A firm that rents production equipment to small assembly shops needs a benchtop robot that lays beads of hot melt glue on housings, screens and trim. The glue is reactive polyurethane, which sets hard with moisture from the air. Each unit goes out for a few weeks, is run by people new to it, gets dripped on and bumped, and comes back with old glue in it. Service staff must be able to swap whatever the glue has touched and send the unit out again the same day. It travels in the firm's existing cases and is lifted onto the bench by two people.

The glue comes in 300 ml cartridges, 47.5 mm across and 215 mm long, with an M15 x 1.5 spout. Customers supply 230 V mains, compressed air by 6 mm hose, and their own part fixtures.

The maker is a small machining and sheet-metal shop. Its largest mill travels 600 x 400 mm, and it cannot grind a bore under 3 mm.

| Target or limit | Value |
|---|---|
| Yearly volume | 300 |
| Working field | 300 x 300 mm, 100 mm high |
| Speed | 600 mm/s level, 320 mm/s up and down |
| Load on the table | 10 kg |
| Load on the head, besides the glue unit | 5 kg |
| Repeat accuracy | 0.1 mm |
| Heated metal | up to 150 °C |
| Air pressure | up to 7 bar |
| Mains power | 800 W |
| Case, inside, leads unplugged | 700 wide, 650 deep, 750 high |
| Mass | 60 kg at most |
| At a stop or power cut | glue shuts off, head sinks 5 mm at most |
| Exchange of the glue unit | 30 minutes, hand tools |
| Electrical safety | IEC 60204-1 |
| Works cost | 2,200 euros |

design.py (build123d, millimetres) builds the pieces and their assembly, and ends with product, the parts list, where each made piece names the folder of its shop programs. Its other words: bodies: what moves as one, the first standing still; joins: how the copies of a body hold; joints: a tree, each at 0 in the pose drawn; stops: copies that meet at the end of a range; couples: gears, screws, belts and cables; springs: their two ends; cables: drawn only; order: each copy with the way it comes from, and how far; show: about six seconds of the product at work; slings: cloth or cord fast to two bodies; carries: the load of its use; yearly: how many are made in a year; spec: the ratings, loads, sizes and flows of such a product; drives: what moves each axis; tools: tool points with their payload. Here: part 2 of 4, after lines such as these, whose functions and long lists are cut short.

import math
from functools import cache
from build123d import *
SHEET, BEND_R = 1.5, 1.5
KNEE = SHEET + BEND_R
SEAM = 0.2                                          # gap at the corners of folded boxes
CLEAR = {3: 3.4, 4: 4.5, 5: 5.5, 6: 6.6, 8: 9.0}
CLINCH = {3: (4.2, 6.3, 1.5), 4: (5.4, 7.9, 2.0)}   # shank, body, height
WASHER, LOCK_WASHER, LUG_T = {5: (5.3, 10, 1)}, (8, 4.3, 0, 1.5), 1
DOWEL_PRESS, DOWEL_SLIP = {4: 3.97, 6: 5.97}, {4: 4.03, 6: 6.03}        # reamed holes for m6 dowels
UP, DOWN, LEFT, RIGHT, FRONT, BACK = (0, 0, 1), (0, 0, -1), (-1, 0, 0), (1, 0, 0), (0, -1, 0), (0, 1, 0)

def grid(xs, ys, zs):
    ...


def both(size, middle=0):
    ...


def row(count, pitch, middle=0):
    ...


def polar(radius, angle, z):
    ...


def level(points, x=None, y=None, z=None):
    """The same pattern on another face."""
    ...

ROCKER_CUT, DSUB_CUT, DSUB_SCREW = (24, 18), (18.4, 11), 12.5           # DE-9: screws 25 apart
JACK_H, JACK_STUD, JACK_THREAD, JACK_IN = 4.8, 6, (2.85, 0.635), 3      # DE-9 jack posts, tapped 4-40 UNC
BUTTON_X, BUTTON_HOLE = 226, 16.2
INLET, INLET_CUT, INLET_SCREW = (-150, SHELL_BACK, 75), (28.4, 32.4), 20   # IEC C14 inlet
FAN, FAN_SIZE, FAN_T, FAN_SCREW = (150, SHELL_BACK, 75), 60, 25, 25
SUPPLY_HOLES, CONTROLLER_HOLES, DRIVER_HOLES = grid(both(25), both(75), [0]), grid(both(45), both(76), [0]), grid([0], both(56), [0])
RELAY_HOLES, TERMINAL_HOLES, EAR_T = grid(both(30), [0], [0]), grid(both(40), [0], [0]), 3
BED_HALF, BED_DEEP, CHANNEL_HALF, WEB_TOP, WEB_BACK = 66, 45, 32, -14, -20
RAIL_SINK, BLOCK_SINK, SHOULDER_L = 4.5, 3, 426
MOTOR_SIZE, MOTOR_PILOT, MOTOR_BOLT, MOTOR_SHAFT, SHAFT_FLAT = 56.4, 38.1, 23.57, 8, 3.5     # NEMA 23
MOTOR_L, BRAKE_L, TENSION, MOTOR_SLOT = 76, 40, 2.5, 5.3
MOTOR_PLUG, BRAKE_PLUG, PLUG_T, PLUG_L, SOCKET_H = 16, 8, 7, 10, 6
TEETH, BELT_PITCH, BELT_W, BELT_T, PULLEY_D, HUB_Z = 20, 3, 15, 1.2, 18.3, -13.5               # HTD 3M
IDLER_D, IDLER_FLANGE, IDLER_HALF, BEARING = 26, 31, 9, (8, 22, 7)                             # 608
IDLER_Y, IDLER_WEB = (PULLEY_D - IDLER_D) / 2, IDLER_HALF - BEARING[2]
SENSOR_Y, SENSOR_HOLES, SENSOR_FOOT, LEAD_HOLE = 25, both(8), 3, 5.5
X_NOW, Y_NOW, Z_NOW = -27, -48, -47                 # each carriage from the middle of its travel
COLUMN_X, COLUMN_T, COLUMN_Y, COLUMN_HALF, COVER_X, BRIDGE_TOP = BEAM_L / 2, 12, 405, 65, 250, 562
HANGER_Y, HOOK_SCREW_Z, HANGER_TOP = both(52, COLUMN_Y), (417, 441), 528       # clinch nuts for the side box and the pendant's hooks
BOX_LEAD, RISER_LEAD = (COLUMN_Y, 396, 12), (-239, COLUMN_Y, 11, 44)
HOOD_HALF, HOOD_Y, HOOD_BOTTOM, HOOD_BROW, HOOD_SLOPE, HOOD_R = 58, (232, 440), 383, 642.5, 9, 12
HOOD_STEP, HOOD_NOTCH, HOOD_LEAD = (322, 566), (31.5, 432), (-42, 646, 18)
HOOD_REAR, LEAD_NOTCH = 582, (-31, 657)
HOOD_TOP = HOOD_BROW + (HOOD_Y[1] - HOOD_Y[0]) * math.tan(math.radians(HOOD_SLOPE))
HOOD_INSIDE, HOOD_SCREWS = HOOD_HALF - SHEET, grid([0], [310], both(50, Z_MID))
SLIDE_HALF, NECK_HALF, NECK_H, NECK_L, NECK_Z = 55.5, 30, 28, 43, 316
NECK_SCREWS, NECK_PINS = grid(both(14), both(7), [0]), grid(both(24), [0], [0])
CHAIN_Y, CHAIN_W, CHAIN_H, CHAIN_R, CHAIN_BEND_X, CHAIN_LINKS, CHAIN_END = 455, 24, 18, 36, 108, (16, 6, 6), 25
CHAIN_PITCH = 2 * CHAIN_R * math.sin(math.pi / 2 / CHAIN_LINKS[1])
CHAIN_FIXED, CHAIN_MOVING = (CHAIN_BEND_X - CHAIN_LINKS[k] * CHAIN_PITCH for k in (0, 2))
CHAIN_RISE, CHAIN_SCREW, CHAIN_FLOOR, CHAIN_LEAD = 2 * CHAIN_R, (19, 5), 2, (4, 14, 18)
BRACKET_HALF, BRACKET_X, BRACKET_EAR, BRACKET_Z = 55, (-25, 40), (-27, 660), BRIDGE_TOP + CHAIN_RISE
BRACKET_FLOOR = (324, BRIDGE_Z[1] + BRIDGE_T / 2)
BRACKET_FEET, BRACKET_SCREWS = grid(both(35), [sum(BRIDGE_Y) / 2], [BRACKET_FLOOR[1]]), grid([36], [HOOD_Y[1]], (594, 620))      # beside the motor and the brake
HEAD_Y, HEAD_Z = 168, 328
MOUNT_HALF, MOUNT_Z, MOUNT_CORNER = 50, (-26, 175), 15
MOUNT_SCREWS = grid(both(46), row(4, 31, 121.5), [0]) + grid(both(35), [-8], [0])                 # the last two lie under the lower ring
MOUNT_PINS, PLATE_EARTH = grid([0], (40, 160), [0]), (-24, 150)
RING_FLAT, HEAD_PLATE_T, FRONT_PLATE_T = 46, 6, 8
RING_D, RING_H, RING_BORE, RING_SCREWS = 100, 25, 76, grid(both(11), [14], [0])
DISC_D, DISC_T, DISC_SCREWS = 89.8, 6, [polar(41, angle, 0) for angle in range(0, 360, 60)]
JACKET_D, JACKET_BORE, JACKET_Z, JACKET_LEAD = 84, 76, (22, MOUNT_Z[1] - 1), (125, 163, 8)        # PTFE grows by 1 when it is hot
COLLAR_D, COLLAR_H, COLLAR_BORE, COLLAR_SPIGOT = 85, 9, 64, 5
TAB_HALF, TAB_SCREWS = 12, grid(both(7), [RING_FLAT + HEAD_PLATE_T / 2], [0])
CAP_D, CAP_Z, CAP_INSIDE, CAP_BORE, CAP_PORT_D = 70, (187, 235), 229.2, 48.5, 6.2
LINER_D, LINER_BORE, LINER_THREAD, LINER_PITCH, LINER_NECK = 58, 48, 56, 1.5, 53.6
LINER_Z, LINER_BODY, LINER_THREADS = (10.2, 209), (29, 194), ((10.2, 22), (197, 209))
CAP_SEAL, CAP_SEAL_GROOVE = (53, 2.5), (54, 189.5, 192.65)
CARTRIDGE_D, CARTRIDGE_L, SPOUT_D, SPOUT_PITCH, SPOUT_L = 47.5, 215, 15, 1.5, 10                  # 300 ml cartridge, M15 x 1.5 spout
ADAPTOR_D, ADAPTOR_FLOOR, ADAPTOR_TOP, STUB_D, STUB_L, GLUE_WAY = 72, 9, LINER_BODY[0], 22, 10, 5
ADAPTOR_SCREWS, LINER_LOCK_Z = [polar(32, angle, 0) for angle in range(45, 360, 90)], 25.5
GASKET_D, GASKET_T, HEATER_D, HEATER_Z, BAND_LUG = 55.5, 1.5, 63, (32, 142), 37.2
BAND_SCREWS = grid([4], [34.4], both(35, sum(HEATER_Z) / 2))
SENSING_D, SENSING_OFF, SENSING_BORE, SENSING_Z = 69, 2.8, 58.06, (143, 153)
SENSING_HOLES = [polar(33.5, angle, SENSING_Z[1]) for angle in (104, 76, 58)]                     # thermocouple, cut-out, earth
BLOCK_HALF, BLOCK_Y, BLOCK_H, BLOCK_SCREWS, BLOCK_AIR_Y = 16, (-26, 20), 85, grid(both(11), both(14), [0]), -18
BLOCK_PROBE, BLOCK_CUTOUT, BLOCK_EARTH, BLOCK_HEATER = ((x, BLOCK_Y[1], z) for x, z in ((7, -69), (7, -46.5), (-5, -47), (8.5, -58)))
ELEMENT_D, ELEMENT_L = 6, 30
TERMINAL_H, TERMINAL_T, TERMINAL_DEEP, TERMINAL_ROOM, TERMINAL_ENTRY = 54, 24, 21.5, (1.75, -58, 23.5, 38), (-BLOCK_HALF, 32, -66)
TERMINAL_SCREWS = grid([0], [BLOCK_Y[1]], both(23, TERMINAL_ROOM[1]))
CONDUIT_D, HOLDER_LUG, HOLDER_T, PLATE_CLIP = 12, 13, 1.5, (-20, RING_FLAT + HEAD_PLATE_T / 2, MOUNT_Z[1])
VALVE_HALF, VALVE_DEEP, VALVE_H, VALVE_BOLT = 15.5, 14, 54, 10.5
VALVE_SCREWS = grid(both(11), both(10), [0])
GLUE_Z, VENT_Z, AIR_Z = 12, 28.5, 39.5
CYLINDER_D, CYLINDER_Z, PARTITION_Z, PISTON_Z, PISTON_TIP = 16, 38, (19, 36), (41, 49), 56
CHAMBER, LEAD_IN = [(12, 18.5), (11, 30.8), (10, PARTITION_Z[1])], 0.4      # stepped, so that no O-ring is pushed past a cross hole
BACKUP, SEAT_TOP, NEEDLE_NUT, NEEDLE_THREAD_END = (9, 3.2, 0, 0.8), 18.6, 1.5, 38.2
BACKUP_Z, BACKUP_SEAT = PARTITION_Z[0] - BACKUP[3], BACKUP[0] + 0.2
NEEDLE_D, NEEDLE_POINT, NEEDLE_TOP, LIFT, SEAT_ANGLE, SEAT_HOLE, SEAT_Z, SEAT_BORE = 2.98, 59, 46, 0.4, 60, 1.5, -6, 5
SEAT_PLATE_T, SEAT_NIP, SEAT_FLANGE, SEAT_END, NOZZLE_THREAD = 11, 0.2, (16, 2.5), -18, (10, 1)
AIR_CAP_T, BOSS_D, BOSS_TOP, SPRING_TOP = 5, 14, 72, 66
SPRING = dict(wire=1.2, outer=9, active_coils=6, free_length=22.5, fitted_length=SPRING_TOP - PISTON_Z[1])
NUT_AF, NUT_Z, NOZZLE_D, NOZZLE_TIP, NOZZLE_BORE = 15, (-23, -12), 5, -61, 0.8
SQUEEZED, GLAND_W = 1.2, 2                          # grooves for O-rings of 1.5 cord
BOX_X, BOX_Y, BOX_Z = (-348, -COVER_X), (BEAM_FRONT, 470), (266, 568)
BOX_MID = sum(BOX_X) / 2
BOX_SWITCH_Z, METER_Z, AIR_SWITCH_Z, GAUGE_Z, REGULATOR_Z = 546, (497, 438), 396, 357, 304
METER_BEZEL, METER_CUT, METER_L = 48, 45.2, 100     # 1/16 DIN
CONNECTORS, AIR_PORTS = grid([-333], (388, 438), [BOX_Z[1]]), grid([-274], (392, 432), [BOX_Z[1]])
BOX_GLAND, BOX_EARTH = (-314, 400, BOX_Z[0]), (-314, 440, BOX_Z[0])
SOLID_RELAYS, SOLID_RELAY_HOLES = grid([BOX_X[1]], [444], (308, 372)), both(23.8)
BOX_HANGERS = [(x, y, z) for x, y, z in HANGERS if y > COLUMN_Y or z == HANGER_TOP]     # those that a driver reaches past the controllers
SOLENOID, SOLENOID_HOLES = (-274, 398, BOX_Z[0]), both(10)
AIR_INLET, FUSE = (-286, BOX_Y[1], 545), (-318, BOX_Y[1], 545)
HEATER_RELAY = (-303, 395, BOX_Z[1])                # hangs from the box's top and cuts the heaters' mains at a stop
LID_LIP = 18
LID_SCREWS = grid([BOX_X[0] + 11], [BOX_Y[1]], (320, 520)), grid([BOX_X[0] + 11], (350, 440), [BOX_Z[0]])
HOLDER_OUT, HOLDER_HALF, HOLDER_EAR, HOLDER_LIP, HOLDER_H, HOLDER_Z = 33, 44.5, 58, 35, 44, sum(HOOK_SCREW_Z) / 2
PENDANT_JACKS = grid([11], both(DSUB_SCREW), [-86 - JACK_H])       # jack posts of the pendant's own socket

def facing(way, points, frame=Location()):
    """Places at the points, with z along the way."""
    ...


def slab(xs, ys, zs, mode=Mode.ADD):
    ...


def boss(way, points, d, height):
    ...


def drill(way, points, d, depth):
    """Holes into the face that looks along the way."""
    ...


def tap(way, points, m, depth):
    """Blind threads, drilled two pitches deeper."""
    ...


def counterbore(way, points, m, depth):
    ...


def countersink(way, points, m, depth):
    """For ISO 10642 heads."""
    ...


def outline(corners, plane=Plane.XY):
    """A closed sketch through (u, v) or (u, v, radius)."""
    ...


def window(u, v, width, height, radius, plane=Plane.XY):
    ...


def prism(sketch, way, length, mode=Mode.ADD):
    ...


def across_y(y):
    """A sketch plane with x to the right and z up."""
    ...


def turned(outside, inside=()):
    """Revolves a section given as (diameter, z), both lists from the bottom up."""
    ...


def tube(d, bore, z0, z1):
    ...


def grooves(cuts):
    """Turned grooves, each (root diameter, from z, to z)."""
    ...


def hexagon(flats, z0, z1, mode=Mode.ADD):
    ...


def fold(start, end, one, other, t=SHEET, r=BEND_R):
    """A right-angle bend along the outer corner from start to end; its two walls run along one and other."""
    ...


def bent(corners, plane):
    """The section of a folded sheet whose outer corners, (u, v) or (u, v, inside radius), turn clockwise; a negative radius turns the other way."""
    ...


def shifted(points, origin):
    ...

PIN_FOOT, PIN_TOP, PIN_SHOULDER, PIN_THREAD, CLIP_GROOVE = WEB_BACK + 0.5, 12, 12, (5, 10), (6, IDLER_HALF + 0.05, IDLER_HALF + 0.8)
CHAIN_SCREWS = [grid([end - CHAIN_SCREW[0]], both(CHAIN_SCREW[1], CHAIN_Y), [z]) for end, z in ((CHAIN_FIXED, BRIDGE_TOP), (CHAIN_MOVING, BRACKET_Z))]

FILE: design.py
def mount_outline():
    (z0, z1), x, c = MOUNT_Z, MOUNT_HALF, MOUNT_CORNER
    return outline([(c - x, z0), (x - c, z0), (x, z0 + c), (x, z1, 3), (-x, z1, 3), (-x, z0 + c)])


def make_front_plate():
    with BuildPart() as plate:
        prism(mount_outline(), UP, FRONT_PLATE_T)
        drill(UP, level(MOUNT_SCREWS, z=FRONT_PLATE_T), 4, FRONT_PLATE_T)
        drill(UP, level(MOUNT_PINS, z=FRONT_PLATE_T), DOWEL_PRESS[4], FRONT_PLATE_T)
        counterbore(UP, level(shifted(NECK_SCREWS, (0, NECK_Z - HEAD_Z)), z=FRONT_PLATE_T), 5, FRONT_PLATE_T)
        drill(UP, level(shifted(NECK_PINS, (0, NECK_Z - HEAD_Z)), z=FRONT_PLATE_T), DOWEL_SLIP[4], FRONT_PLATE_T)
    return plate.part


def make_hood():
    with BuildPart() as hood:
        section = [(HOOD_Y[0], HOOD_BOTTOM), (HOOD_Y[0], HOOD_BROW, HOOD_R), (HOOD_Y[1], HOOD_TOP), (HOOD_Y[1], HOOD_REAR)]
        prism(bent(section, Plane.YZ.offset(-HOOD_INSIDE)), RIGHT, 2 * HOOD_INSIDE)
        slab(both(HOOD_NOTCH[0]), (HOOD_Y[0], HOOD_Y[0] + SHEET), (HOOD_BOTTOM, HOOD_NOTCH[1]), Mode.SUBTRACT)
        slab((-HOOD_INSIDE, LEAD_NOTCH[0]), (HOOD_Y[1] - SHEET, HOOD_Y[1]), (HOOD_REAR, LEAD_NOTCH[1]), Mode.SUBTRACT)       # open downward, for the leads
        drill(BACK, BRACKET_SCREWS, CLINCH[3][0], SHEET)
    return hood.part


def make_hood_side():
    with BuildPart() as side:
        prism(outline([(HOOD_Y[0], HOOD_BOTTOM), (HOOD_STEP[0], HOOD_BOTTOM), (*HOOD_STEP, 2), (HOOD_Y[1], HOOD_STEP[1]),
                       (HOOD_Y[1], HOOD_TOP, KNEE), (HOOD_Y[0], HOOD_BROW, HOOD_R + SHEET)], Plane.YZ), RIGHT, SHEET)
        drill(LEFT, HOOD_SCREWS, CLEAR[3], SHEET)
    return side.part


def make_chain_bracket():
    """Stands on the upper bridge and holds the chain and the leads, so that the hood lifts off alone"""
    (front, floor), y, knee = BRACKET_FLOOR, HOOD_Y[1], BRACKET_Z - KNEE
    with BuildPart() as bracket:
        prism(bent([(y + SHEET, knee), (y + SHEET, floor), (front, floor)], Plane.YZ.offset(-BRACKET_HALF)), RIGHT, 2 * BRACKET_HALF)
        fold((BRACKET_X[0], y, BRACKET_Z), (BRACKET_X[1], y, BRACKET_Z), DOWN, BACK)
        slab(BRACKET_X, (y + KNEE, CHAIN_Y + CHAIN_W / 2), (BRACKET_Z - SHEET, BRACKET_Z))
        slab((-BRACKET_HALF, BRACKET_EAR[0]), (y, y + SHEET), (knee, BRACKET_EAR[1]))
        prism(window(0, 388, 70, 72, 8, Plane.XY.offset(floor)), UP, SHEET, Mode.SUBTRACT)      # air for the motor
        drill(DOWN, BRACKET_FEET, CLEAR[3], SHEET)
        drill(FRONT, [(HOOD_LEAD[0], y, HOOD_LEAD[1])], HOOD_LEAD[2], SHEET)
        drill(FRONT, BRACKET_SCREWS, CLEAR[3], SHEET)
        drill(UP, shifted(CHAIN_SCREWS[1], (-X_NOW, 0)), CLINCH[3][0], SHEET)
    return bracket.part


# ================================================================ head
def make_head_plate():
    with BuildPart() as plate:
        prism(mount_outline(), UP, HEAD_PLATE_T)
        drill(DOWN, MOUNT_SCREWS, CLEAR[4], HEAD_PLATE_T)
        drill(DOWN, MOUNT_PINS, DOWEL_SLIP[4], HEAD_PLATE_T)
        drill(DOWN, [(*PLATE_EARTH, 0)], 4, HEAD_PLATE_T)
        countersink(DOWN, RING_SCREWS, 5, HEAD_PLATE_T)
        tap(BACK, level([PLATE_CLIP, *TAB_SCREWS], y=MOUNT_Z[1], z=HEAD_PLATE_T / 2), 3, 8)
    return plate.part


RING_OUTSIDE = [(RING_D - 1, 0), (RING_D, 0.5), (RING_D, RING_H - 0.5), (RING_D - 1, RING_H)]
RING_INSIDE = [(DISC_D + 0.2, 0), (DISC_D + 0.2, DISC_T), (RING_BORE, DISC_T), (RING_BORE, JACKET_Z[0]), (JACKET_D + 0.4, JACKET_Z[0]), (JACKET_D + 0.4, RING_H)]


def make_lower_ring():
    """A hoop that stands 2 clear of the hot adaptor all round."""
    with BuildPart() as ring:
        turned(RING_OUTSIDE, RING_INSIDE)
        slab(both(RING_D / 2), (RING_FLAT, RING_D), (0, RING_H), Mode.SUBTRACT)
        drill(BACK, [(x, RING_FLAT, z) for x, z, _ in RING_SCREWS], 5, 12)
        tap(DOWN, level(DISC_SCREWS, z=DISC_T), 3, 8)
    return ring.part


DISC_OUTSIDE, DISC_BORE = [(DISC_D, 0), (DISC_D, DISC_T - 0.5), (DISC_D - 1, DISC_T)], STUB_D + 0.2


def make_disc():
    """The only piece between the heated barrel and valve and their mounts; no screw of theirs touches the ring"""
    with BuildPart() as disc:
        turned(DISC_OUTSIDE, [(DISC_BORE, 0), (DISC_BORE, DISC_T)])
        countersink(UP, level(BLOCK_SCREWS, z=DISC_T), 4, DISC_T)
        countersink(DOWN, ADAPTOR_SCREWS, 4, DISC_T)
        drill(DOWN, DISC_SCREWS, CLEAR[3], DISC_T)
    return disc.part


def make_upper_ring():
    """Screwed to the head plate by its tab, it centres the jacket and stands 3 clear of the hot liner."""
    with BuildPart() as ring:
        with BuildSketch() as plan:
            Circle(COLLAR_D / 2)
            Rectangle(2 * TAB_HALF, RING_FLAT + HEAD_PLATE_T, align=(Align.CENTER, Align.MIN))
            fillet(plan.vertices().group_by(Axis.Y)[-2], 6)
        extrude(amount=COLLAR_H)
        boss(DOWN, [(0, 0, 0)], JACKET_BORE - 0.8, COLLAR_SPIGOT)
        drill(UP, [(0, 0, COLLAR_H)], COLLAR_BORE, COLLAR_H + COLLAR_SPIGOT)
        drill(DOWN, TAB_SCREWS, CLEAR[3], COLLAR_H)
    return ring.part


def make_jacket():
    angle, z, d = JACKET_LEAD
    with BuildPart() as jacket:
        tube(JACKET_D, JACKET_BORE, *JACKET_Z)
        drill(polar(1, angle, 0), [polar(JACKET_D / 2, angle, z)], d, 8)        # for the barrel's lead
    return jacket.part


def make_sensing_collar():
    """Carries thermocouple, cut-out and earth at the band's upper edge, where the liner is hottest"""
    z0, z1 = SENSING_Z
    with BuildPart() as collar:
        boss(UP, [(0, SENSING_OFF, z0)], SENSING_D, z1 - z0)
        drill(UP, [(0, 0, z1)], SENSING_BORE, z1 - z0)
        drill(UP, SENSING_HOLES, 4, z1 - z0)
        drill(BACK, [(0, SENSING_OFF + SENSING_D / 2, (z0 + z1) / 2)], 4, 10)
    return collar.part


RELIEF = 3      # behind the liner's threads
CAP_SEAT, CAP_MOUTH = LINER_Z[1], (LINER_D + 0.1, LINER_BODY[1] + 1)
CAP_OUTSIDE = [(CAP_D - 1, CAP_Z[0]), (CAP_D, CAP_Z[0] + 0.5), (CAP_D, CAP_Z[1], 2.5), (CAP_D - 10, CAP_Z[1])]
CAP_HOLLOW = [(LINER_D + 1.2, CAP_Z[0]), (CAP_MOUTH[0], CAP_Z[0] + 1.5), CAP_MOUTH, (LINER_THREAD, CAP_MOUTH[1] + 1), (LINER_THREAD, CAP_SEAT - RELIEF),
              (LINER_THREAD + 0.6, CAP_SEAT - RELIEF), (LINER_THREAD + 0.6, CAP_SEAT), (CAP_BORE, CAP_SEAT), (CAP_BORE, CAP_INSIDE), (CAP_PORT_D, CAP_INSIDE), (CAP_PORT_D, CAP_Z[1])]


def make_cap():
    """Its mouth seals on the liner's O-ring without torque, and vents the barrel while its thread still holds it."""
    with BuildPart() as cap:
        turned(CAP_OUTSIDE, CAP_HOLLOW)
    return cap.part


LINER_OUTSIDE = [(LINER_THREAD - 2, LINER_Z[0]), (LINER_THREAD, LINER_Z[0] + 1), (LINER_THREAD, LINER_BODY[0]), (LINER_D, LINER_BODY[0]), (LINER_D, LINER_BODY[1] - 0.5),
                 (LINER_D - 1, LINER_BODY[1]), (LINER_THREAD, LINER_BODY[1]), (LINER_THREAD, LINER_Z[1] - 1), (LINER_THREAD - 2, LINER_Z[1])]
LINER_MOUTH = [(LINER_BORE, LINER_Z[1] - 2.75), (LINER_BORE + 2, LINER_Z[1])]
LINER_GROOVES = [(LINER_NECK, LINER_THREADS[0][1], LINER_BODY[0]), CAP_SEAL_GROOVE, (LINER_NECK, LINER_BODY[1], LINER_THREADS[1][0])]


def make_liner():
    """Its shoulder seats on the adaptor, whose two set screws lock it by the neck; the cartridge stands out of it far enough to be turned by hand."""
    with BuildPart() as liner:
        turned(LINER_OUTSIDE, [(LINER_BORE, LINER_Z[0]), *LINER_MOUTH])
        grooves(LINER_GROOVES)
    return liner.part


ADAPTOR_OUTSIDE = [(STUB_D - 1, -STUB_L), (STUB_D, 0.5 - STUB_L), (STUB_D, DISC_T), (ADAPTOR_D - 1, DISC_T), (ADAPTOR_D, DISC_T + 0.5), (ADAPTOR_D, ADAPTOR_TOP)]
SPOUT_THREAD, ADAPTOR_MOUTH = LINER_Z[0] - SPOUT_L - 2.5, (LINER_THREAD + 0.2, LINER_THREADS[0][1])
ADAPTOR_INSIDE = [(GLUE_WAY, -STUB_L), (GLUE_WAY, SPOUT_THREAD - 2.5), (SPOUT_D - SPOUT_PITCH, SPOUT_THREAD - 2.5), (SPOUT_D - SPOUT_PITCH, SPOUT_THREAD), (SPOUT_D, SPOUT_THREAD),
                  (SPOUT_D, ADAPTOR_FLOOR), (LINER_THREAD + 0.6, ADAPTOR_FLOOR), (LINER_THREAD + 0.6, ADAPTOR_FLOOR + RELIEF), (LINER_THREAD, ADAPTOR_FLOOR + RELIEF),
                  (LINER_THREAD, ADAPTOR_MOUTH[1]), ADAPTOR_MOUTH, (ADAPTOR_MOUTH[0], ADAPTOR_TOP)]


def make_adaptor():
    with BuildPart() as adaptor:
        turned(ADAPTOR_OUTSIDE, ADAPTOR_INSIDE)
        tap(DOWN, level(ADAPTOR_SCREWS, z=DISC_T), 4, 12)
        for s in (-1, 1):
            drill((s, 0, 0), [(s * ADAPTOR_D / 2, 0, LINER_LOCK_Z)], 4, 10)
    return adaptor.part


def make_gasket():
    """Under the liner and the cartridge's shoulder: keeps the air out of the glue"""
    with BuildPart() as gasket:
        tube(GASKET_D, SPOUT_D + 1, 0, GASKET_T)
    return gasket.part


def make_valve_block():
    """Leads glue and air to the back of the valve; heater, cut-out, thermocouple and earth are in its own back."""
    front, back = BLOCK_Y
    glue, air = (0, front, GLUE_Z - BLOCK_H), (0, front, AIR_Z - BLOCK_H)
    with BuildPart() as block:
        slab(both(BLOCK_HALF), BLOCK_Y, (-BLOCK_H, 0))
        for d, depth in ((STUB_D + 0.1, STUB_L), (16, STUB_L + 1.6), (GLUE_WAY + 1.5, 2.5 - glue[2])):
            drill(UP, [(0, 0, 0)], d, depth)
        tap(UP, BLOCK_SCREWS, 4, 12)
        for port, seal, d, depth in ((glue, 8.1, 4.2, -front), (air, 6.1, 2.5, BLOCK_AIR_Y - front)):
            drill(FRONT, [port], seal, SQUEEZED)
            drill(FRONT, [port], d, depth)
        tap(FRONT, grid(both(VALVE_BOLT), [front], [glue[2]]), 4, 14)
        drill(LEFT, [(-BLOCK_HALF, BLOCK_AIR_Y, air[2])], 5, 7)
        drill(LEFT, [(-BLOCK_HALF, BLOCK_AIR_Y, air[2])], 4.2, BLOCK_HALF + 2)
        drill(BACK, [BLOCK_HEATER], ELEMENT_D + 0.05, back - front)
        drill(RIGHT, [(BLOCK_HALF, back - ELEMENT_L / 2, BLOCK_HEATER[2])], 3, BLOCK_HALF - BLOCK_HEATER[0])
        tap(BACK, [BLOCK_PROBE, BLOCK_CUTOUT, BLOCK_EARTH], 4, 7)
        tap(BACK, TERMINAL_SCREWS, 3, 8)
    return block.part


def make_terminal_cover():
    """Encloses the mains leads behind the valve block, and keeps the conduit off the hot metal"""
    y = BLOCK_Y[1]
    with BuildPart() as cover:
        prism(window(0, TERMINAL_ROOM[1], 2 * BLOCK_HALF, TERMINAL_H, 2, across_y(y)), BACK, TERMINAL_T)
        prism(window(*TERMINAL_ROOM, 4.5, across_y(y)), BACK, TERMINAL_DEEP, Mode.SUBTRACT)
        drill(FRONT, TERMINAL_SCREWS, CLEAR[3], TERMINAL_T)
        drill(LEFT, [TERMINAL_ENTRY], 12, 8)
    return cover.part


def make_valve_body():
    with BuildPart() as body:
        slab(both(VALVE_HALF), both(VALVE_DEEP), (0, VALVE_H))
        steps = [p for (d, top), (_, mouth) in zip(CHAMBER, [(0, 0), *CHAMBER]) for p in ((d + 2 * LEAD_IN, mouth), (d, mouth + LEAD_IN), (d, top))]
        cylinder = [(CYLINDER_D, CYLINDER_Z), (CYLINDER_D, VALVE_H - LEAD_IN), (CYLINDER_D + 2 * LEAD_IN, VALVE_H)]
        way = dict.fromkeys([(0, 0), *steps, (CLEAR[3], PARTITION_Z[1]), (CLEAR[3], CYLINDER_Z), *cylinder, (0, VALVE_H)])
        revolve(outline([(d / 2, z) for d, z in way], Plane.XZ), Axis.Z, mode=Mode.SUBTRACT)
        for way, z in ((UP, VALVE_H), (DOWN, 0)):
            tap(way, level(VALVE_SCREWS, z=z), 3, 6.5)
        drill(FRONT, grid(both(VALVE_BOLT), [-VALVE_DEEP], [GLUE_Z]), CLEAR[4], 2 * VALVE_DEEP)
        drill(FRONT, [(0, -VALVE_DEEP, VENT_Z)], 4.2, VALVE_DEEP)
        with Locations(*facing(FRONT, [(0, -VALVE_DEEP, VENT_Z)])):
            Cone(2, 3, 1, align=(Align.CENTER, Align.CENTER, Align.MAX), mode=Mode.SUBTRACT)
        for z, d in ((GLUE_Z, 4.2), (AIR_Z, 2.5)):
            drill(BACK, [(0, VALVE_DEEP, z)], d, VALVE_DEEP)
    return body.part


def make_air_cap():
    top = VALVE_H + AIR_CAP_T
    with BuildPart() as cap:
        slab(both(VALVE_HALF), both(VALVE_DEEP), (VALVE_H, top))
        boss(UP, [(0, 0, top)], BOSS_D, BOSS_TOP - top)
        drill(DOWN, [(0, 0, VALVE_H)], SPRING["outer"] + 0.5, SPRING_TOP - VALVE_H)
        drill(UP, [(0, 0, BOSS_TOP)], 5, BOSS_TOP - SPRING_TOP)
        drill(UP, level(VALVE_SCREWS, z=top), CLEAR[3], AIR_CAP_T)
        drill(RIGHT, [(VALVE_HALF, 0, VALVE_H + AIR_CAP_T / 2)], 1.5, VALVE_HALF)       # breather, clear of the valve block
    return cap.part


def make_seat_plate():
    """Stands just off the body, so that its screws clamp seat, washer and partition against the body's shoulder."""
    with BuildPart() as plate:
        slab(both(VALVE_HALF - 0.5), both(VALVE_DEEP), (-SEAT_PLATE_T, -SEAT_NIP))
        drill(UP, [(0, 0, 0)], SEAT_FLANGE[0] + 0.25, SEAT_FLANGE[1])
        drill(UP, [(0, 0, 0)], NOZZLE_THREAD[0] + 1.2, SEAT_PLATE_T)
        drill(DOWN, level(VALVE_SCREWS, z=-SEAT_PLATE_T), CLEAR[3], SEAT_PLATE_T)
        drill(DOWN, level(VALVE_SCREWS, z=-SEAT_PLATE_T), 6.2, 4)
    return plate.part


SLEEVE_D, LOW_LAND, HIGH_LAND = (d - 0.04 for d, _ in CHAMBER)
SLEEVE_ROOT, *LAND_ROOTS = (d - 2 * SQUEEZED for d, _ in CHAMBER)
STEM_GLAND = 3 + 2 * SQUEEZED
SEAT_SEAL_Z, PARTITION_SEAL_Z, PISTON_SEAL_Z = 4, (23, 33), 45

SEAT_MOUTH = SEAT_Z + (SEAT_BORE - SEAT_HOLE) / 2 / math.tan(math.radians(SEAT_ANGLE / 2))
SEAT_STUB = [(NOZZLE_THREAD[0] - 1.4, SEAT_END), (NOZZLE_THREAD[0], SEAT_END + 0.7), (NOZZLE_THREAD[0], -SEAT_FLANGE[1] - 0.5),
             (NOZZLE_THREAD[0] + 1, -SEAT_FLANGE[1]), (SEAT_FLANGE[0], -SEAT_FLANGE[1])]
SEAT_SLEEVE = [(SEAT_FLANGE[0], -SEAT_NIP), (SLEEVE_D + 0.7, -SEAT_NIP), (SLEEVE_D, 0.35 - SEAT_NIP), (SLEEVE_D, SEAT_TOP - 0.5), (SLEEVE_D - 1, SEAT_TOP)]
SEAT_GROOVES = [(SLEEVE_ROOT, *both(GLAND_W / 2, SEAT_SEAL_Z)), (9, *both(2.5, GLUE_Z))]


def make_seat():
    """Glue enters by the waist; the flange stands off the body, so the sleeve bears on the back-up washer and the partition."""
    with BuildPart() as seat:
        # no wheel enters the hardened cone: it is lapped by hand with its own needle, and the pair is leak-tested and kept together
        turned(SEAT_STUB + SEAT_SLEEVE, [(SEAT_HOLE, SEAT_END), (SEAT_HOLE, SEAT_Z), (SEAT_BORE, SEAT_MOUTH), (SEAT_BORE, SEAT_TOP)])
        grooves(SEAT_GROOVES)
        drill(UP, [(0, 0, SEAT_TOP)], BACKUP_SEAT, SEAT_TOP - BACKUP_Z)
        drill(BACK, [(0, SLEEVE_D / 2, GLUE_Z)], 3.3, SLEEVE_D / 2)
    return seat.part


PARTITION_OUTSIDE = [(LOW_LAND - 0.8, PARTITION_Z[0]), (LOW_LAND, PARTITION_Z[0] + 0.4), (LOW_LAND, VENT_Z), (HIGH_LAND, VENT_Z),
                     (HIGH_LAND, PARTITION_Z[1] - 0.4), (HIGH_LAND - 0.8, PARTITION_Z[1])]
PARTITION_GROOVES = [*((root, *both(GLAND_W / 2, z)) for root, z in zip(LAND_ROOTS, PARTITION_SEAL_Z)), (8, *both(1.5, VENT_Z))]
GUIDE_D = 3.03


def make_partition():
    """Guides the needle, and parts air from glue with a vent between its seals"""
    with BuildPart() as partition:
        turned(PARTITION_OUTSIDE, [(GUIDE_D, z) for z in PARTITION_Z])
        grooves(PARTITION_GROOVES)
        for way, z in zip((DOWN, UP), PARTITION_Z):
            drill(way, [(0, 0, z)], STEM_GLAND, GLAND_W)
        drill(FRONT, [(0, -LOW_LAND / 2, VENT_Z)], 1.5, LOW_LAND / 2)
    return partition.part


PISTON_D, PISTON_THREAD = CYLINDER_D - 0.06, (3, 6)
PISTON_OUTSIDE = [(PISTON_D - 1, PISTON_Z[0]), (PISTON_D, PISTON_Z[0] + 0.5), (PISTON_D, PISTON_Z[1]), (6, PISTON_Z[1]), (6, PISTON_TIP - 0.5), (5, PISTON_TIP)]
PISTON_GROOVES = [(CYLINDER_D - 2 * SQUEEZED, *both(GLAND_W / 2, PISTON_SEAL_Z))]


def make_piston():
    with BuildPart() as piston:
        turned(PISTON_OUTSIDE)
        grooves(PISTON_GROOVES)
        tap(DOWN, [(0, 0, PISTON_Z[0])], *PISTON_THREAD)
    return piston.part


NEEDLE_CONE = [(d, SEAT_Z + (d - SEAT_HOLE) / 2 / math.tan(math.radians(NEEDLE_POINT / 2))) for d in (0.6, NEEDLE_D)]


def make_needle():
    with BuildPart() as needle:
        turned([*NEEDLE_CONE, (NEEDLE_D, NEEDLE_TOP - 0.4), (NEEDLE_D - 0.8, NEEDLE_TOP)])
    return needle.part


NOZZLE_FLANGE, NOZZLE_WAY = (8.5, SEAT_END - 3), (3, 35)
NOZZLE_OUTSIDE = [(2.5, NOZZLE_TIP), (NOZZLE_D, NOZZLE_TIP + 6), (NOZZLE_D, NOZZLE_FLANGE[1]), NOZZLE_FLANGE, (NOZZLE_FLANGE[0], SEAT_END)]


def make_nozzle():
    with BuildPart() as nozzle:
        d, floor = NOZZLE_WAY[0], SEAT_END - NOZZLE_WAY[1]
        turned(NOZZLE_OUTSIDE, [(NOZZLE_BORE, NOZZLE_TIP), (NOZZLE_BORE, floor - 0.3 * (d - NOZZLE_BORE)), (d, floor), (d, SEAT_END)])
    return nozzle.part


NUT_THREAD_END = SEAT_END - 1.4


def make_nozzle_nut():
    d, pitch = NOZZLE_THREAD
    with BuildPart() as nut:
        hexagon(NUT_AF, *NUT_Z)
        for size, z in ((d, NUT_THREAD_END), (d - pitch, NOZZLE_FLANGE[1]), (NOZZLE_D + 0.1, NUT_Z[0])):
            drill(UP, [(0, 0, NUT_Z[1])], size, NUT_Z[1] - z)
    return nut.part


def make_valve_spring():
    with BuildPart() as spring:
        tube(SPRING["outer"], SPRING["outer"] - 2 * SPRING["wire"], 0, SPRING["fitted_length"])
    return spring.part


# ================================================================ side box and pendant holder
def on_box(z):
    return BOX_MID, BOX_Y[0], z


SOLID_RELAY_STUDS = [(x, y, z + dz) for x, y, z in SOLID_RELAYS for dz in SOLID_RELAY_HOLES]
SOLENOID_SCREWS = grid([SOLENOID[0]], [SOLENOID[1] + y for y in SOLENOID_HOLES], [BOX_Z[0]])
HEATER_RELAY_STUDS = [(HEATER_RELAY[0], HEATER_RELAY[1] + along, HEATER_RELAY[2]) for along, _, _ in RELAY_HOLES]


def make_side_box():
    """A pan that lies against the left column."""
    (x0, x1), (y0, y1), (z0, z1) = BOX_X, BOX_Y, BOX_Z
    with BuildPart() as box:
        slab((x1 - SHEET, x1), (y0 + KNEE, y1 - KNEE), (z0 + KNEE, z1 - KNEE))
        for s, y, z in ((1, y0, z0), (-1, y1, z1)):
            fold((x1, y, z0 + KNEE), (x1, y, z1 - KNEE), LEFT, (0, s, 0))
            slab((x0, x1 - KNEE), (y, y + s * SHEET), BOX_Z)
            fold((x1, y0 + KNEE, z), (x1, y1 - KNEE, z), LEFT, (0, 0, s))
            slab((x0, x1 - KNEE), (y0 + SHEET + SEAM, y1 - SHEET - SEAM), (z, z + s * SHEET))
        for z, size in ((BOX_SWITCH_Z, ROCKER_CUT), *((z, (METER_CUT, METER_CUT)) for z in METER_Z)):
            slab(both(size[0] / 2, BOX_MID), (y0, y0 + SHEET), both(size[1] / 2, z), Mode.SUBTRACT)
        for z, d in ((AIR_SWITCH_Z, 10.2), (GAUGE_Z, 10.2), (REGULATOR_Z, 30.4)):
            drill(FRONT, [on_box(z)], d, SHEET)
        drill(UP, CONNECTORS, BUTTON_HOLE, SHEET)
        drill(UP, AIR_PORTS, 14.2, SHEET)
        drill(RIGHT, level(BOX_HANGERS, x=x1), CLEAR[3], SHEET)
        drill(RIGHT, [(x1, *BOX_LEAD[:2])], BOX_LEAD[2], SHEET)
        drill(RIGHT, SOLID_RELAY_STUDS, 4, SHEET)
        drill(UP, HEATER_RELAY_STUDS, 4, SHEET)
        drill(BACK, [AIR_INLET], 14.2, SHEET)
        drill(BACK, [FUSE], 12.2, SHEET)
        drill(BACK, LID_SCREWS[0], CLEAR[3], SHEET)
        drill(DOWN, LID_SCREWS[1] + SOLENOID_SCREWS, CLEAR[3], SHEET)
        drill(DOWN, [BOX_GLAND], 12.2, SHEET)
        drill(DOWN, [BOX_EARTH], 4, SHEET)
    return box.part


def make_box_lid():
    x, (y0, y1), (z0, z1) = BOX_X[0], (BOX_Y[0] + SHEET + SEAM, BOX_Y[1] - SHEET), (BOX_Z[0] + SHEET, BOX_Z[1] - SHEET - SEAM)
    with BuildPart() as lid:
        slab((x, x + SHEET), (y0, y1 - KNEE), (z0 + KNEE, z1))
        fold((x, y1, z0 + KNEE), (x, y1, z1), RIGHT, FRONT)
        slab((x + KNEE, x + LID_LIP), (y1 - SHEET, y1), (z0 + KNEE, z1))
        fold((x, y0, z0), (x, y1 - KNEE, z0), RIGHT, UP)
        slab((x + KNEE, x + LID_LIP), (y0, y1 - KNEE), (z0, z0 + SHEET))
        drill(BACK, level(LID_SCREWS[0], y=y1), CLINCH[3][0], SHEET)
        drill(DOWN, level(LID_SCREWS[1], z=z0), CLINCH[3][0], SHEET)
        for z in row(6, 8, 345):        # vents beside the solid-state relays
            prism(window(420, z, 56, 4, 2, Plane.YZ.offset(x)), RIGHT, SHEET, Mode.SUBTRACT)
    return lid.part


def make_holder():
    """One hook at each side of the pendant, clear of its keys."""
    section = [(SHEET, HOLDER_EAR), (SHEET, HOLDER_HALF, -BEND_R), (HOLDER_OUT, HOLDER_HALF), (HOLDER_OUT, HOLDER_LIP)]
    with BuildPart() as holder:
        prism(bent(section, Plane.XY.offset(-HOLDER_H / 2)), UP, HOLDER_H)
        drill(LEFT, [(0, HANGER_Y[1] - COLUMN_Y, z - HOLDER_Z) for z in HOOK_SCREW_Z], CLEAR[3], SHEET)
    return holder.part


# ================================================================ standard parts
@cache
def make_screw(standard, d, length):
    shank = [(0.77 * d, -length), (d, 0.12 * d - length)]
    with BuildPart() as screw:
        if standard == "ISO4762":
            head = {3: 5.5, 4: 7, 5: 8.5, 6: 10}[d]
            turned([*shank, (d, 0), (head, 0), (head, 0.9 * d), (head - 0.2 * d, d)])
            hexagon({3: 2.5, 4: 3, 5: 4, 6: 5}[d], 0.45 * d, d, Mode.SUBTRACT)
        elif standard == "ISO7045":
            head, high = {3: (5.6, 2.4), 4: (8, 3.1)}[d]
            turned([*shank, (d, 0), (head, 0), (head, 0.45 * high), (0.85 * head, 0.8 * high), (0.58 * head, high)])
            for xs, ys in ((both(0.5 * d), both(0.12 * d)), (both(0.12 * d), both(0.5 * d))):
                slab(xs, ys, (0.4 * high, high), Mode.SUBTRACT)
        elif standard == "ISO4017":
            turned([*shank, (d, 0)])
            hexagon(1.6 * d, 0, 0.7 * d)
        elif standard == "ISO10642":
            turned([*shank, (d, -0.62 * d), (2.24 * d, 0)])
            hexagon({4: 2.5, 5: 3, 6: 4}[d], -0.44 * d, 0, Mode.SUBTRACT)
        else:
            turned([*shank, (d, 0)])
            hexagon(d / 2, -0.4 * d, 0, Mode.SUBTRACT)
    return screw.part


@cache
def make_nut(d, flats, height):
    with BuildPart() as nut:
        hexagon(flats, 0, height)
        drill(UP, [(0, 0, height)], d, height)
    return nut.part


@cache
def make_ring(d, bore, z0, z1):
    """Washers, bearing rings, standoffs, sleeves and collars."""
    with BuildPart() as ring:
        tube(d, bore, z0, z1)
    return ring.part


@cache
def make_round(*outside):
    """Plain turned units, as (diameter, z) from the bottom up."""
    with BuildPart() as unit:
        turned(outside)
    return unit.part


def make_washer(m):
    return make_ring(WASHER[m][1], WASHER[m][0], 0, WASHER[m][2])


@cache
def make_clinch_nut(m):
    shank, body, height = CLINCH[m]
    with BuildPart() as nut:
        turned([(shank, -0.9), (shank, 0), (body, 0), (body, height)], [(m, -0.9), (m, height)])
    return nut.part


def make_stud():
    return make_round((4, 0), (4, 11.5), (3.1, 12))


def make_dowel(d, length):
    return make_round((0.8 * d, 0), (d, 0.1 * d), (d, length - 0.1 * d), (0.8 * d, length))


@cache
def make_lug():
    """Ring terminal; its barrel lies along x."""
    with BuildPart() as lug:
        tube(*LOCK_WASHER[:2], 0, LUG_T)
        slab((3, 8), both(1.5), (0, LUG_T))
        boss(RIGHT, [(5.5, 0, 1.6)], 3, 5.5)
    return lug.part


@cache
def make_o_ring(bore, cord):
    with BuildPart() as ring:
        Torus((bore + cord) / 2, cord / 2)
    return ring.part


@cache
def make_e_clip():
    with BuildPart() as clip:
        tube(12, CLIP_GROOVE[0], 0, 0.7)
        slab((0, 6), both(2.6), (0, 0.7), Mode.SUBTRACT)
    return clip.part


def rail_section(rail, play=0.0):
    x, z = rail["w"] / 2 + play, rail["h"] + play
    half = [(x, 0), (x, z - 4.5 + play), (x - 1, z - 3.5 + play), (x - 1, z - 2.5 - 2 * play), (x, z - 1.5 - 2 * play), (x, z)]
    return half + [(-y, v) for y, v in half[::-1]]


def make_rail(rail):
    with BuildPart() as bar:
        prism(outline(rail_section(rail), Plane.YZ.offset(-rail["length"] / 2)), RIGHT, rail["length"])
        for d, depth in ((3.5, rail["h"]), (6, RAIL_SINK)):
            drill(UP, grid(rail["holes"], [0], [rail["h"]]), d, depth)
    return bar.part


def make_block(rail):
    (length, width), top = rail["block"], rail["top"]
    with BuildPart() as block:
        slab(both(length / 2 - 6), both(width / 2), (rail["under"], top))
        slab(both(length / 2), both(width / 2 - 0.4), (rail["under"], top - 0.4))      # end caps with wipers
        prism(outline(rail_section(rail, 0.03), Plane.YZ.offset(-length / 2)), RIGHT, length, Mode.SUBTRACT)
        drill(UP, grid(*map(both, rail["screws"]), [top]), 3, rail["thread"])
    return block.part


def motor_section(size, corner, z):
    a, b = size / 2, size / 2 - corner
    return outline([(a, -b), (a, b), (b, a), (-b, a), (-a, b), (-a, -b), (-b, -a), (b, -a)], Plane.XY.offset(z))


MOTOR_SOCKET, BRAKE_SOCKET = (Plane((0, -y, z), x_dir=RIGHT, z_dir=FRONT) for y, z in ((MOTOR_SIZE / 2, 5 - MOTOR_L), (27, -BRAKE_L / 2)))


def plug_section(width, plane):
    """Two cut corners key a plug in its socket."""
    x, y = width / 2, PLUG_T / 2
    return outline([(-x, -y), (x, -y), (x, y - 1.5), (x - 1.5, y), (1.5 - x, y), (-x, y - 1.5)], plane.offset(1))


def socket(width, plane):
    prism(window(0, 0, width + 2, PLUG_T + 2, 0.5, plane), FRONT, SOCKET_H)
    prism(plug_section(width, plane), FRONT, SOCKET_H, Mode.SUBTRACT)


@cache
def make_plug(width):
    with BuildPart() as plug:
        prism(plug_section(width, Plane.XY), UP, PLUG_L)
    return plug.part


@cache
def make_stator():
    with BuildPart() as stator:
        prism(window(0, 0, MOTOR_SIZE, MOTOR_SIZE, 4), DOWN, 7)
        prism(motor_section(MOTOR_SIZE - 1, 9, -7), DOWN, MOTOR_L - 17)
        prism(motor_section(MOTOR_SIZE, 9, 10 - MOTOR_L), DOWN, 10)
        boss(UP, [(0, 0, 0)], MOTOR_PILOT, 1.6)
        drill(UP, [(0, 0, 1.6)], MOTOR_SHAFT + 0.06, 31.7)
        drill(UP, grid(both(MOTOR_BOLT), both(MOTOR_BOLT), [0]), 4, 7)
        socket(MOTOR_PLUG, MOTOR_SOCKET)
    return stator.part


@cache
def make_rotor():
    with BuildPart() as rotor:
        turned([(MOTOR_SHAFT, -30), (MOTOR_SHAFT, 23.5), (MOTOR_SHAFT - 1, 24)])
        slab((SHAFT_FLAT, 5), both(5), (3, 24), Mode.SUBTRACT)
        slab(both(5), (SHAFT_FLAT, 5), (3, 24), Mode.SUBTRACT)
    return rotor.part


def make_brake():
    with BuildPart() as brake:
        prism(motor_section(MOTOR_SIZE, 9, 0), DOWN, 8)
        turned([(52, -BRAKE_L), (55, 1.5 - BRAKE_L), (55, -8)])
        socket(BRAKE_PLUG, BRAKE_SOCKET)
    return brake.part


@cache
def make_pulley():
    z = IDLER_HALF
    with BuildPart() as pulley:
        turned([(17, -18), (17, -z), (24, -z), (24, 1 - z), (PULLEY_D, 1 - z), (PULLEY_D, z - 1), (24, z - 1), (24, z)], [(MOTOR_SHAFT + 0.02, -18), (MOTOR_SHAFT + 0.02, z)])
        with PolarLocations(PULLEY_D / 2 - 0.3, TEETH):
            Cylinder(0.95, 2 * (z - 1), mode=Mode.SUBTRACT)
        for way in (RIGHT, BACK):
            drill(way, [(8.5 * way[0], 8.5 * way[1], HUB_Z)], 3, 6)
    return pulley.part


def belt_loop(drive, grow):
    """Round pulley and idler, with the clamped run parallel to the rails."""
    (x0, r0), (x1, r1) = (drive["motor"], PULLEY_D / 2 + grow), (drive["idler"], IDLER_D / 2 + grow)
    lean = 2 * math.atan(-IDLER_Y / (x0 - x1))
    back = [(x + r * math.sin(lean), y - r * math.cos(lean)) for x, y, r in ((x0, 0, r0), (x1, IDLER_Y, r1))]
    with BuildSketch() as loop:
        with BuildLine():
            Line((x1, r0), (x0, r0))
            ThreePointArc((x0, r0), (x0 + r0, 0), back[0])
            Line(*back)
            ThreePointArc(back[1], (x1 - r1, IDLER_Y), (x1, r0))
        make_face()
    return loop.sketch


def make_belt(drive):
    """Its backing, without the teeth"""
    with BuildPart() as belt:
        extrude(belt_loop(drive, BELT_T), amount=BELT_W / 2, both=True)
        extrude(belt_loop(drive, 0), amount=BELT_W / 2, both=True, mode=Mode.SUBTRACT)
    return belt.part


@cache
def make_sensor():
    with BuildPart() as sensor:
        slab(both(11), both(6.5), (0, SENSOR_FOOT))
        slab(both(3.2), both(6.5), (SENSOR_FOOT, 15))
        slab(both(3.2), both(2.5), (5.5, 15), Mode.SUBTRACT)
        drill(DOWN, grid(SENSOR_HOLES, [0], [0]), CLEAR[3], SENSOR_FOOT)
    return sensor.part


@cache
def make_lead_bush():
    """Its lip lies on the belt's side of the web, so that the motor can slide over its other end."""
    t = WEB_TOP - WEB_BACK
    with BuildPart() as bush:
        turned([(7.5, -1), (7.5, 0), (LEAD_HOLE, 0), (LEAD_HOLE, t)], [(3.6, -1), (3.6, t)])
    return bush.part


@cache
def make_conduit_holder():
    """A socket that grips the conduit's end, with a lug for one screw at the origin."""
    with BuildPart() as holder:
        prism(window(HOLDER_LUG / 2, 0, HOLDER_LUG + 7, 7, 3.5), UP, HOLDER_T)
        boss(UP, [(HOLDER_LUG, 0, 0)], CONDUIT_D + 3, 8)
        drill(DOWN, [(HOLDER_LUG, 0, 0)], CONDUIT_D + 0.4, 8)
        drill(DOWN, [(0, 0, 0)], CLEAR[3], HOLDER_T)
    return holder.part


def make_conduit_fitting():
    with BuildPart() as fitting:
        turned([(12, -6), (12, 4), (CONDUIT_D + 4, 4), (CONDUIT_D + 4, 16)], [(8, -6), (8, 6), (CONDUIT_D + 0.4, 6), (CONDUIT_D + 0.4, 16)])
        hexagon(16, 0, 4)
        drill(UP, [(0, 0, 4)], 8, 4)
    return fitting.part


def make_grommet(width, length, corner, t):
    """Lines a hole in a wall of thickness t, which lies below z = 0; round if it has no corner. Its far lip is left off"""
    with BuildPart() as grommet:
        for grow, z, height, mode in ((1, 0, 1, Mode.ADD), (0, -t, t, Mode.ADD), (-0.8, -t, t + 1, Mode.SUBTRACT)):
            if corner:
                prism(window(0, 0, width + 2 * grow, length + 2 * grow, corner + grow, Plane.XY.offset(z)), UP, height, mode)
            else:
                with Locations((0, 0, z + height / 2)):
                    Cylinder(width / 2 + grow, height, mode=mode)
    return grommet.part


def make_chain():
    """Side plates jointed link by link, with cross bars and an end bracket at each end; it stands on z = 0."""
    low, bend, high = CHAIN_LINKS
    pins = [Vector(CHAIN_BEND_X - k * CHAIN_PITCH, CHAIN_H / 2) for k in range(low, 0, -1)]
    pins += [Vector(CHAIN_BEND_X + CHAIN_R * math.sin(k * math.pi / bend), CHAIN_H / 2 + CHAIN_R * (1 - math.cos(k * math.pi / bend))) for k in range(bend)]
    pins += [Vector(CHAIN_BEND_X - k * CHAIN_PITCH, CHAIN_H / 2 + CHAIN_RISE) for k in range(high + 1)]
    links = [Location((a + b) / 2, math.degrees(math.atan2(b.Y - a.Y, b.X - a.X))) for a, b in zip(pins, pins[1:])]
    ends = ((CHAIN_FIXED, 0), (CHAIN_MOVING, CHAIN_RISE))
    with BuildSketch(Plane.XZ) as cheeks:
        with Locations(*links):
            Rectangle(CHAIN_PITCH - 1, CHAIN_H)
        with Locations(*pins):
            Circle(CHAIN_H / 2 - 1)
        for x, z in ends:
            Polygon((x - CHAIN_END, z), (x - 0.5, z), (x - 0.5, z + CHAIN_H), (x - 8, z + CHAIN_H), (x - CHAIN_END, z + 4), align=None)
    with BuildSketch(Plane.XZ) as bars:
        with Locations(*links):
            with Locations((0, CHAIN_H / 2 - 1), (0, 1 - CHAIN_H / 2)):
                Rectangle(11, 2)
    with BuildPart() as chain:
        extrude(cheeks.sketch, amount=CHAIN_W / 2, both=True)
        extrude(cheeks.sketch, amount=CHAIN_W / 2 - 3, both=True, mode=Mode.SUBTRACT)
        extrude(bars.sketch, amount=CHAIN_W / 2 - 3, both=True)
        for s in (-1, 1):
            drill((0, s, 0), [(p.X, s * CHAIN_W / 2, p.Y) for p in pins], 5, 0.8)
        for x, z in ends:
            slab((x - CHAIN_END, x - CHAIN_LEAD[0] - CHAIN_LEAD[1] / 2), both(CHAIN_W / 2 - 3), (z, z + CHAIN_FLOOR))
            drill(DOWN, grid([x - CHAIN_SCREW[0]], both(CHAIN_SCREW[1]), [z]), CLEAR[3], CHAIN_FLOOR)
    return chain.part


# ---------------------------------------------------------------- panel units: the panel's face is z = 0, their bodies lie below it
@cache
def make_rocker_frame():
    (w, h), catch = ROCKER_CUT, -SHEET
    with BuildPart() as frame:
        slab(both(w / 2 + 2), both(h / 2 + 1.5), (0, 2))
        slab(both(w / 2 - 0.05), both(h / 2 - 0.05), (-20, 0))
        for s in (-1, 1):
            prism(outline([(s * (w / 2 - 1), catch), (s * (w / 2 + 0.5), catch), (s * (w / 2 - 0.05), -8), (s * (w / 2 - 1), -8)], across_y(-4)), BACK, 8)
            slab((s * (w / 2 - 1.8), s * (w / 2 - 1)), both(h / 2), (-7, 0), Mode.SUBTRACT)
            slab(both(0.4, s * 6), both(3.2), (-28, -20))
        slab(both(9), both(6.5), (0, 2), Mode.SUBTRACT)
    return frame.part


@cache
def make_rocker():
    with BuildPart() as rocker:
        prism(outline([(-9, 0), (9, 0), (9, 6), (0, 3.5), (-9, 3)], across_y(-6.5)), BACK, 13)
    return rocker.part


@cache
def make_meter():
    """Temperature controller: two displays, four keys, a vented case and screw terminals."""
    case = METER_CUT / 2 - 0.1
    with BuildPart() as meter:
        prism(window(0, 0, METER_BEZEL, METER_BEZEL, 1.5), UP, 7)
        slab(both(case), both(case), (-METER_L, 0))
        for y in (12, -1):
            slab((-15, 17), both(5, y), (6.5, 7), Mode.SUBTRACT)
        for z in row(6, 7, -55):
            for s in (-1, 1):
                slab(both(15), (s * case, s * (case - 1)), both(1.5, z), Mode.SUBTRACT)
        slab(both(12), both(case), (-METER_L, 6 - METER_L), Mode.SUBTRACT)
    return meter.part


@cache
def make_meter_keys():
    with BuildPart() as keys:
        slab(both(20), (-19, -11), (7, 7.3))
        for x in row(4, 10):
            prism(window(x, -15, 7.5, 5, 1.5, Plane.XY.offset(7.3)), UP, 0.8)
    return keys.part


@cache
def make_meter_clip():
    with BuildPart() as clip:
        slab(both(26), both(26), (-SHEET - 8, -SHEET))
        slab(both(METER_CUT / 2 - 0.1), both(METER_CUT / 2 - 0.1), (-SHEET - 8, -SHEET), Mode.SUBTRACT)
    return clip.part


def make_gauge_case():
    with BuildPart() as case:
        turned([(10, -16), (10, 0), (42, 0), (42, 9), (40, 11)])
        drill(UP, [(0, 0, 11)], 36, 4)
    return case.part


def make_gauge_dial():
    with BuildPart() as dial:
        tube(36, 2, 7, 8)
        with Locations((0, 0, 8)):
            with PolarLocations(14.5, 11, -45, 270, endpoint=True):
                Box(4, 0.7, 0.6, mode=Mode.SUBTRACT)
    return dial.part


def make_gauge_hand():
    with BuildPart() as hand:
        turned([(2, 7), (2, 8), (4, 8), (4, 9.5)])
        prism(outline([(-10, -9.6), (-9.6, -10), (4, 3), (3, 4)], Plane.XY.offset(8.7)), UP, 0.6)
        boss(UP, [(4.5, 4.5, 8.7)], 3.5, 0.6)       # counterweight
    return hand.part


def make_air_switch():
    """Pushed in, it feeds the barrel."""
    with BuildPart() as valve:
        slab(both(10), both(10), (-32, -SHEET))
        turned([(10, -SHEET), (10, 4), (7, 4), (7, 11), (6, 12)])
    return valve.part


def make_regulator():
    with BuildPart() as regulator:
        slab(both(20), both(20), (-45, -SHEET))
        turned([(30, -SHEET), (30, 8), (24, 8), (24, 10), (26, 10), (25, 30), (22, 32)])
        with Locations((0, 0, 22)):
            with PolarLocations(13.4, 12):
                Cylinder(1.5, 20, mode=Mode.SUBTRACT)
    return regulator.part


def make_regulator_nut():
    with BuildPart() as nut:
        tube(36, 30, 0, 6)
        with Locations((0, 0, 3)):
            with PolarLocations(18.6, 12):
                Cylinder(1.5, 6, mode=Mode.SUBTRACT)
    return nut.part


@cache
def make_fitting(d, length, flats, height):
    """Push-in air fitting, without its release collar."""
    with BuildPart() as fitting:
        turned([(d, -length), (d, 0)])
        hexagon(flats, 0, height)
        drill(UP, [(0, 0, height)], min(4, d / 2), height + length)
    return fitting.part


@cache
def make_collar(d, z):
    with BuildPart() as collar:
        turned([(d - 4, z), (d - 4, z + 2), (d, z + 2), (d, z + 3.5)], [(d - 6.5, z), (d - 6.5, z + 3.5)])
    return collar.part


def make_gland():
    with BuildPart() as gland:
        turned([(12, -8), (12, 5.5), (16.8, 5.5), (16.7, 16), (12, 22)])
        hexagon(15, 0, 3.5)
        drill(UP, [(0, 0, 22)], 6.5, 30)
    return gland.part


def make_inlet():
    with BuildPart() as inlet:
        prism(window(0, 0, 2 * INLET_SCREW + 8, 38, 4), UP, EAR_T)
        slab(both(14), both(16), (-45, 0))
        slab(both(12), (-4, 12), (-14, EAR_T), Mode.SUBTRACT)
        slab(both(11), (-14, -7), (2, EAR_T), Mode.SUBTRACT)        # fuse drawer
        drill(DOWN, grid(both(INLET_SCREW), [0], [0]), CLEAR[3], EAR_T)
    return inlet.part


def make_mains_connector():
    """IEC 60320 C13"""
    with BuildPart() as connector:
        slab(both(12), both(8, 4), (-14, EAR_T))
        prism(window(0, 4, 27, 19, 3, Plane.XY.offset(EAR_T)), UP, 27)
        boss(UP, [(0, 4, EAR_T + 27)], 11, 15)
    return connector.part


def make_fan():
    with BuildPart() as fan:
        prism(window(0, 0, FAN_SIZE, FAN_SIZE, 4), DOWN, FAN_T)
        drill(UP, [(0, 0, 0)], FAN_SIZE - 3, FAN_T)
        turned([(26, -23), (26, -2)])
        with Locations((0, 0, -12)):
            with PolarLocations(19, 7):
                Box(15, 14, 1, rotation=(40, 0, 0))
        for xs, ys in ((both(29), both(1.5)), (both(1.5), both(29))):
            slab(xs, ys, (-4, -2))
        drill(UP, grid(both(FAN_SCREW), both(FAN_SCREW), [0]), 4.3, FAN_T)
    return fan.part


def make_dsub_socket():
    with BuildPart() as socket:
        slab(both(16), both(6.3), (-SHEET - 4, -SHEET))
        slab(both(9), both(5), (-14, -SHEET))
        slab(both(8), both(4), (-SHEET, 6))
        drill(UP, grid(both(DSUB_SCREW), [0], [-SHEET]), 3, 4)
    return socket.part


def make_jack_post():
    """Holds the socket on the panel and takes one of the plug's jack screws."""
    with BuildPart() as post:
        turned([(2.3, -JACK_STUD), (3, 0.4 - JACK_STUD), (3, 0)])
        hexagon(5, 0, JACK_H)
        drill(UP, [(0, 0, JACK_H)], JACK_THREAD[0], JACK_IN + 1)
    return post.part


@cache
def make_dsub_plug():
    with BuildPart() as plug:
        prism(outline([(-16, JACK_H), (16, JACK_H), (16, 18, 2), (9, 22), (7, 36), (-7, 36), (-9, 22), (-16, 18, 2)], across_y(-7.5)), BACK, 15)
        boss(UP, grid(both(DSUB_SCREW), [0], [17]), 6, 19)
        boss(DOWN, grid(both(DSUB_SCREW), [0], [JACK_H]), JACK_THREAD[0], JACK_IN)
        turned([(10, 36), (8, 46)])
        slab(both(8.8), both(4.8), (1, JACK_H))
        slab(both(8), both(4), (1, 6), Mode.SUBTRACT)
    return plug.part


def pendant_outline(x):
    half = [(42.5, -86, 8), (42.5, 0), (49, 0), (50, 86, 8)]
    return outline(half + [(-y, z, *r) for y, z, *r in half[::-1]], Plane.YZ.offset(x))


def make_pendant():
    """Its screen and keys face outward"""
    with BuildPart() as pendant:
        prism(pendant_outline(19), RIGHT, 11.5)
        slab((29.7, 30.5), both(36), (18, 72), Mode.SUBTRACT)
        for _, y, z in grid([0], row(5, 14), row(7, 12, -36)):
            slab((30.5, 31.2), both(5, y), both(4, z))
    return pendant.part


def make_pendant_back():
    with BuildPart() as back:
        prism(pendant_outline(2.5), RIGHT, 16.5)
        prism(outline([(-34, 84), (34, 84), (26, 108, 6), (-26, 108, 6)], Plane.YZ.offset(3.5)), RIGHT, 9)
        prism(window(0, 94, 44, 12, 5, Plane.YZ.offset(3.5)), RIGHT, 9, Mode.SUBTRACT)
        slab(both(4, 11), both(8), (-92, -86))
        boss(UP, PENDANT_JACKS, 5, JACK_H)
        drill(DOWN, PENDANT_JACKS, JACK_THREAD[0], JACK_IN + 1)
    return back.part


@cache
def make_mains_plug():
    with BuildPart() as plug:
        prism(outline([(-18, 0, 3), (18, 0, 3), (18, 20, 8), (6, 38), (5, 52), (-5, 52), (-6, 38), (-18, 20, 8)]), UP, 24)
        for x, z in ((-7, 8), (7, 8), (0, 18)):
            slab(both(0.8, x), (-17, 0), both(3, z))
    return plug.part


# ---------------------------------------------------------------- units in the barrel, on the tray and in the side box
def make_cartridge():
    """Air behind its plunger drives the melt out of the spout."""
    with BuildPart() as cartridge:
        turned([(SPOUT_D, -SPOUT_L), (SPOUT_D, 0), (CARTRIDGE_D, 0), (CARTRIDGE_D, CARTRIDGE_L)])
        drill(UP, [(0, 0, CARTRIDGE_L)], CARTRIDGE_D - 1.5, 20)
        drill(DOWN, [(0, 0, -SPOUT_L)], 10, SPOUT_L + 5)
    return cartridge.part


def make_band_heater():
    with BuildPart() as heater:
        tube(HEATER_D, LINER_D, *HEATER_Z)
        slab(both(4), (LINER_D / 2 + 1, BAND_LUG), HEATER_Z)
        slab(both(0.75), (0, 40), HEATER_Z, Mode.SUBTRACT)
        drill(RIGHT, BAND_SCREWS, 3, 8)
        drill(RIGHT, BAND_SCREWS, CLEAR[3], 4)
    return heater.part


def make_insulation():
    with BuildPart() as sleeve:
        tube(JACKET_BORE - 0.5, HEATER_D, *HEATER_Z)
        slab((-5, 8), (0, 40), HEATER_Z, Mode.SUBTRACT)
    return sleeve.part


def make_supply():
    with BuildPart() as supply:
        slab(both(57.5), both(107.5), (0, 30))
        slab(both(52), (-107.5, -93), (16, 30), Mode.SUBTRACT)
        boss(UP, grid(row(9, 10), [-100], [16]), 6, 3)
        drill(UP, [(15, 50, 30)], 56, 2)
        drill(DOWN, SUPPLY_HOLES, 4, 6)
    return supply.part


@cache
def make_eared_unit(size, holes):
    """A case on a flange that screws hold down, with a row of terminals along each side of its top."""
    (w, length, h), reach = size, [max(abs(p[k]) for p in holes) + 5 for k in (0, 1)]
    with BuildPart() as unit:
        slab(both(max(w / 2, reach[0])), both(max(length / 2, reach[1])), (0, EAR_T))
        slab(both(w / 2), both(length / 2), (EAR_T, h - 8))
        for s in (-1, 1):
            slab((s * w / 2, s * (w / 2 - 9)), both(length / 2 - 4), (h - 8, h))
        drill(DOWN, holes, CLEAR[4], EAR_T)
    return unit.part
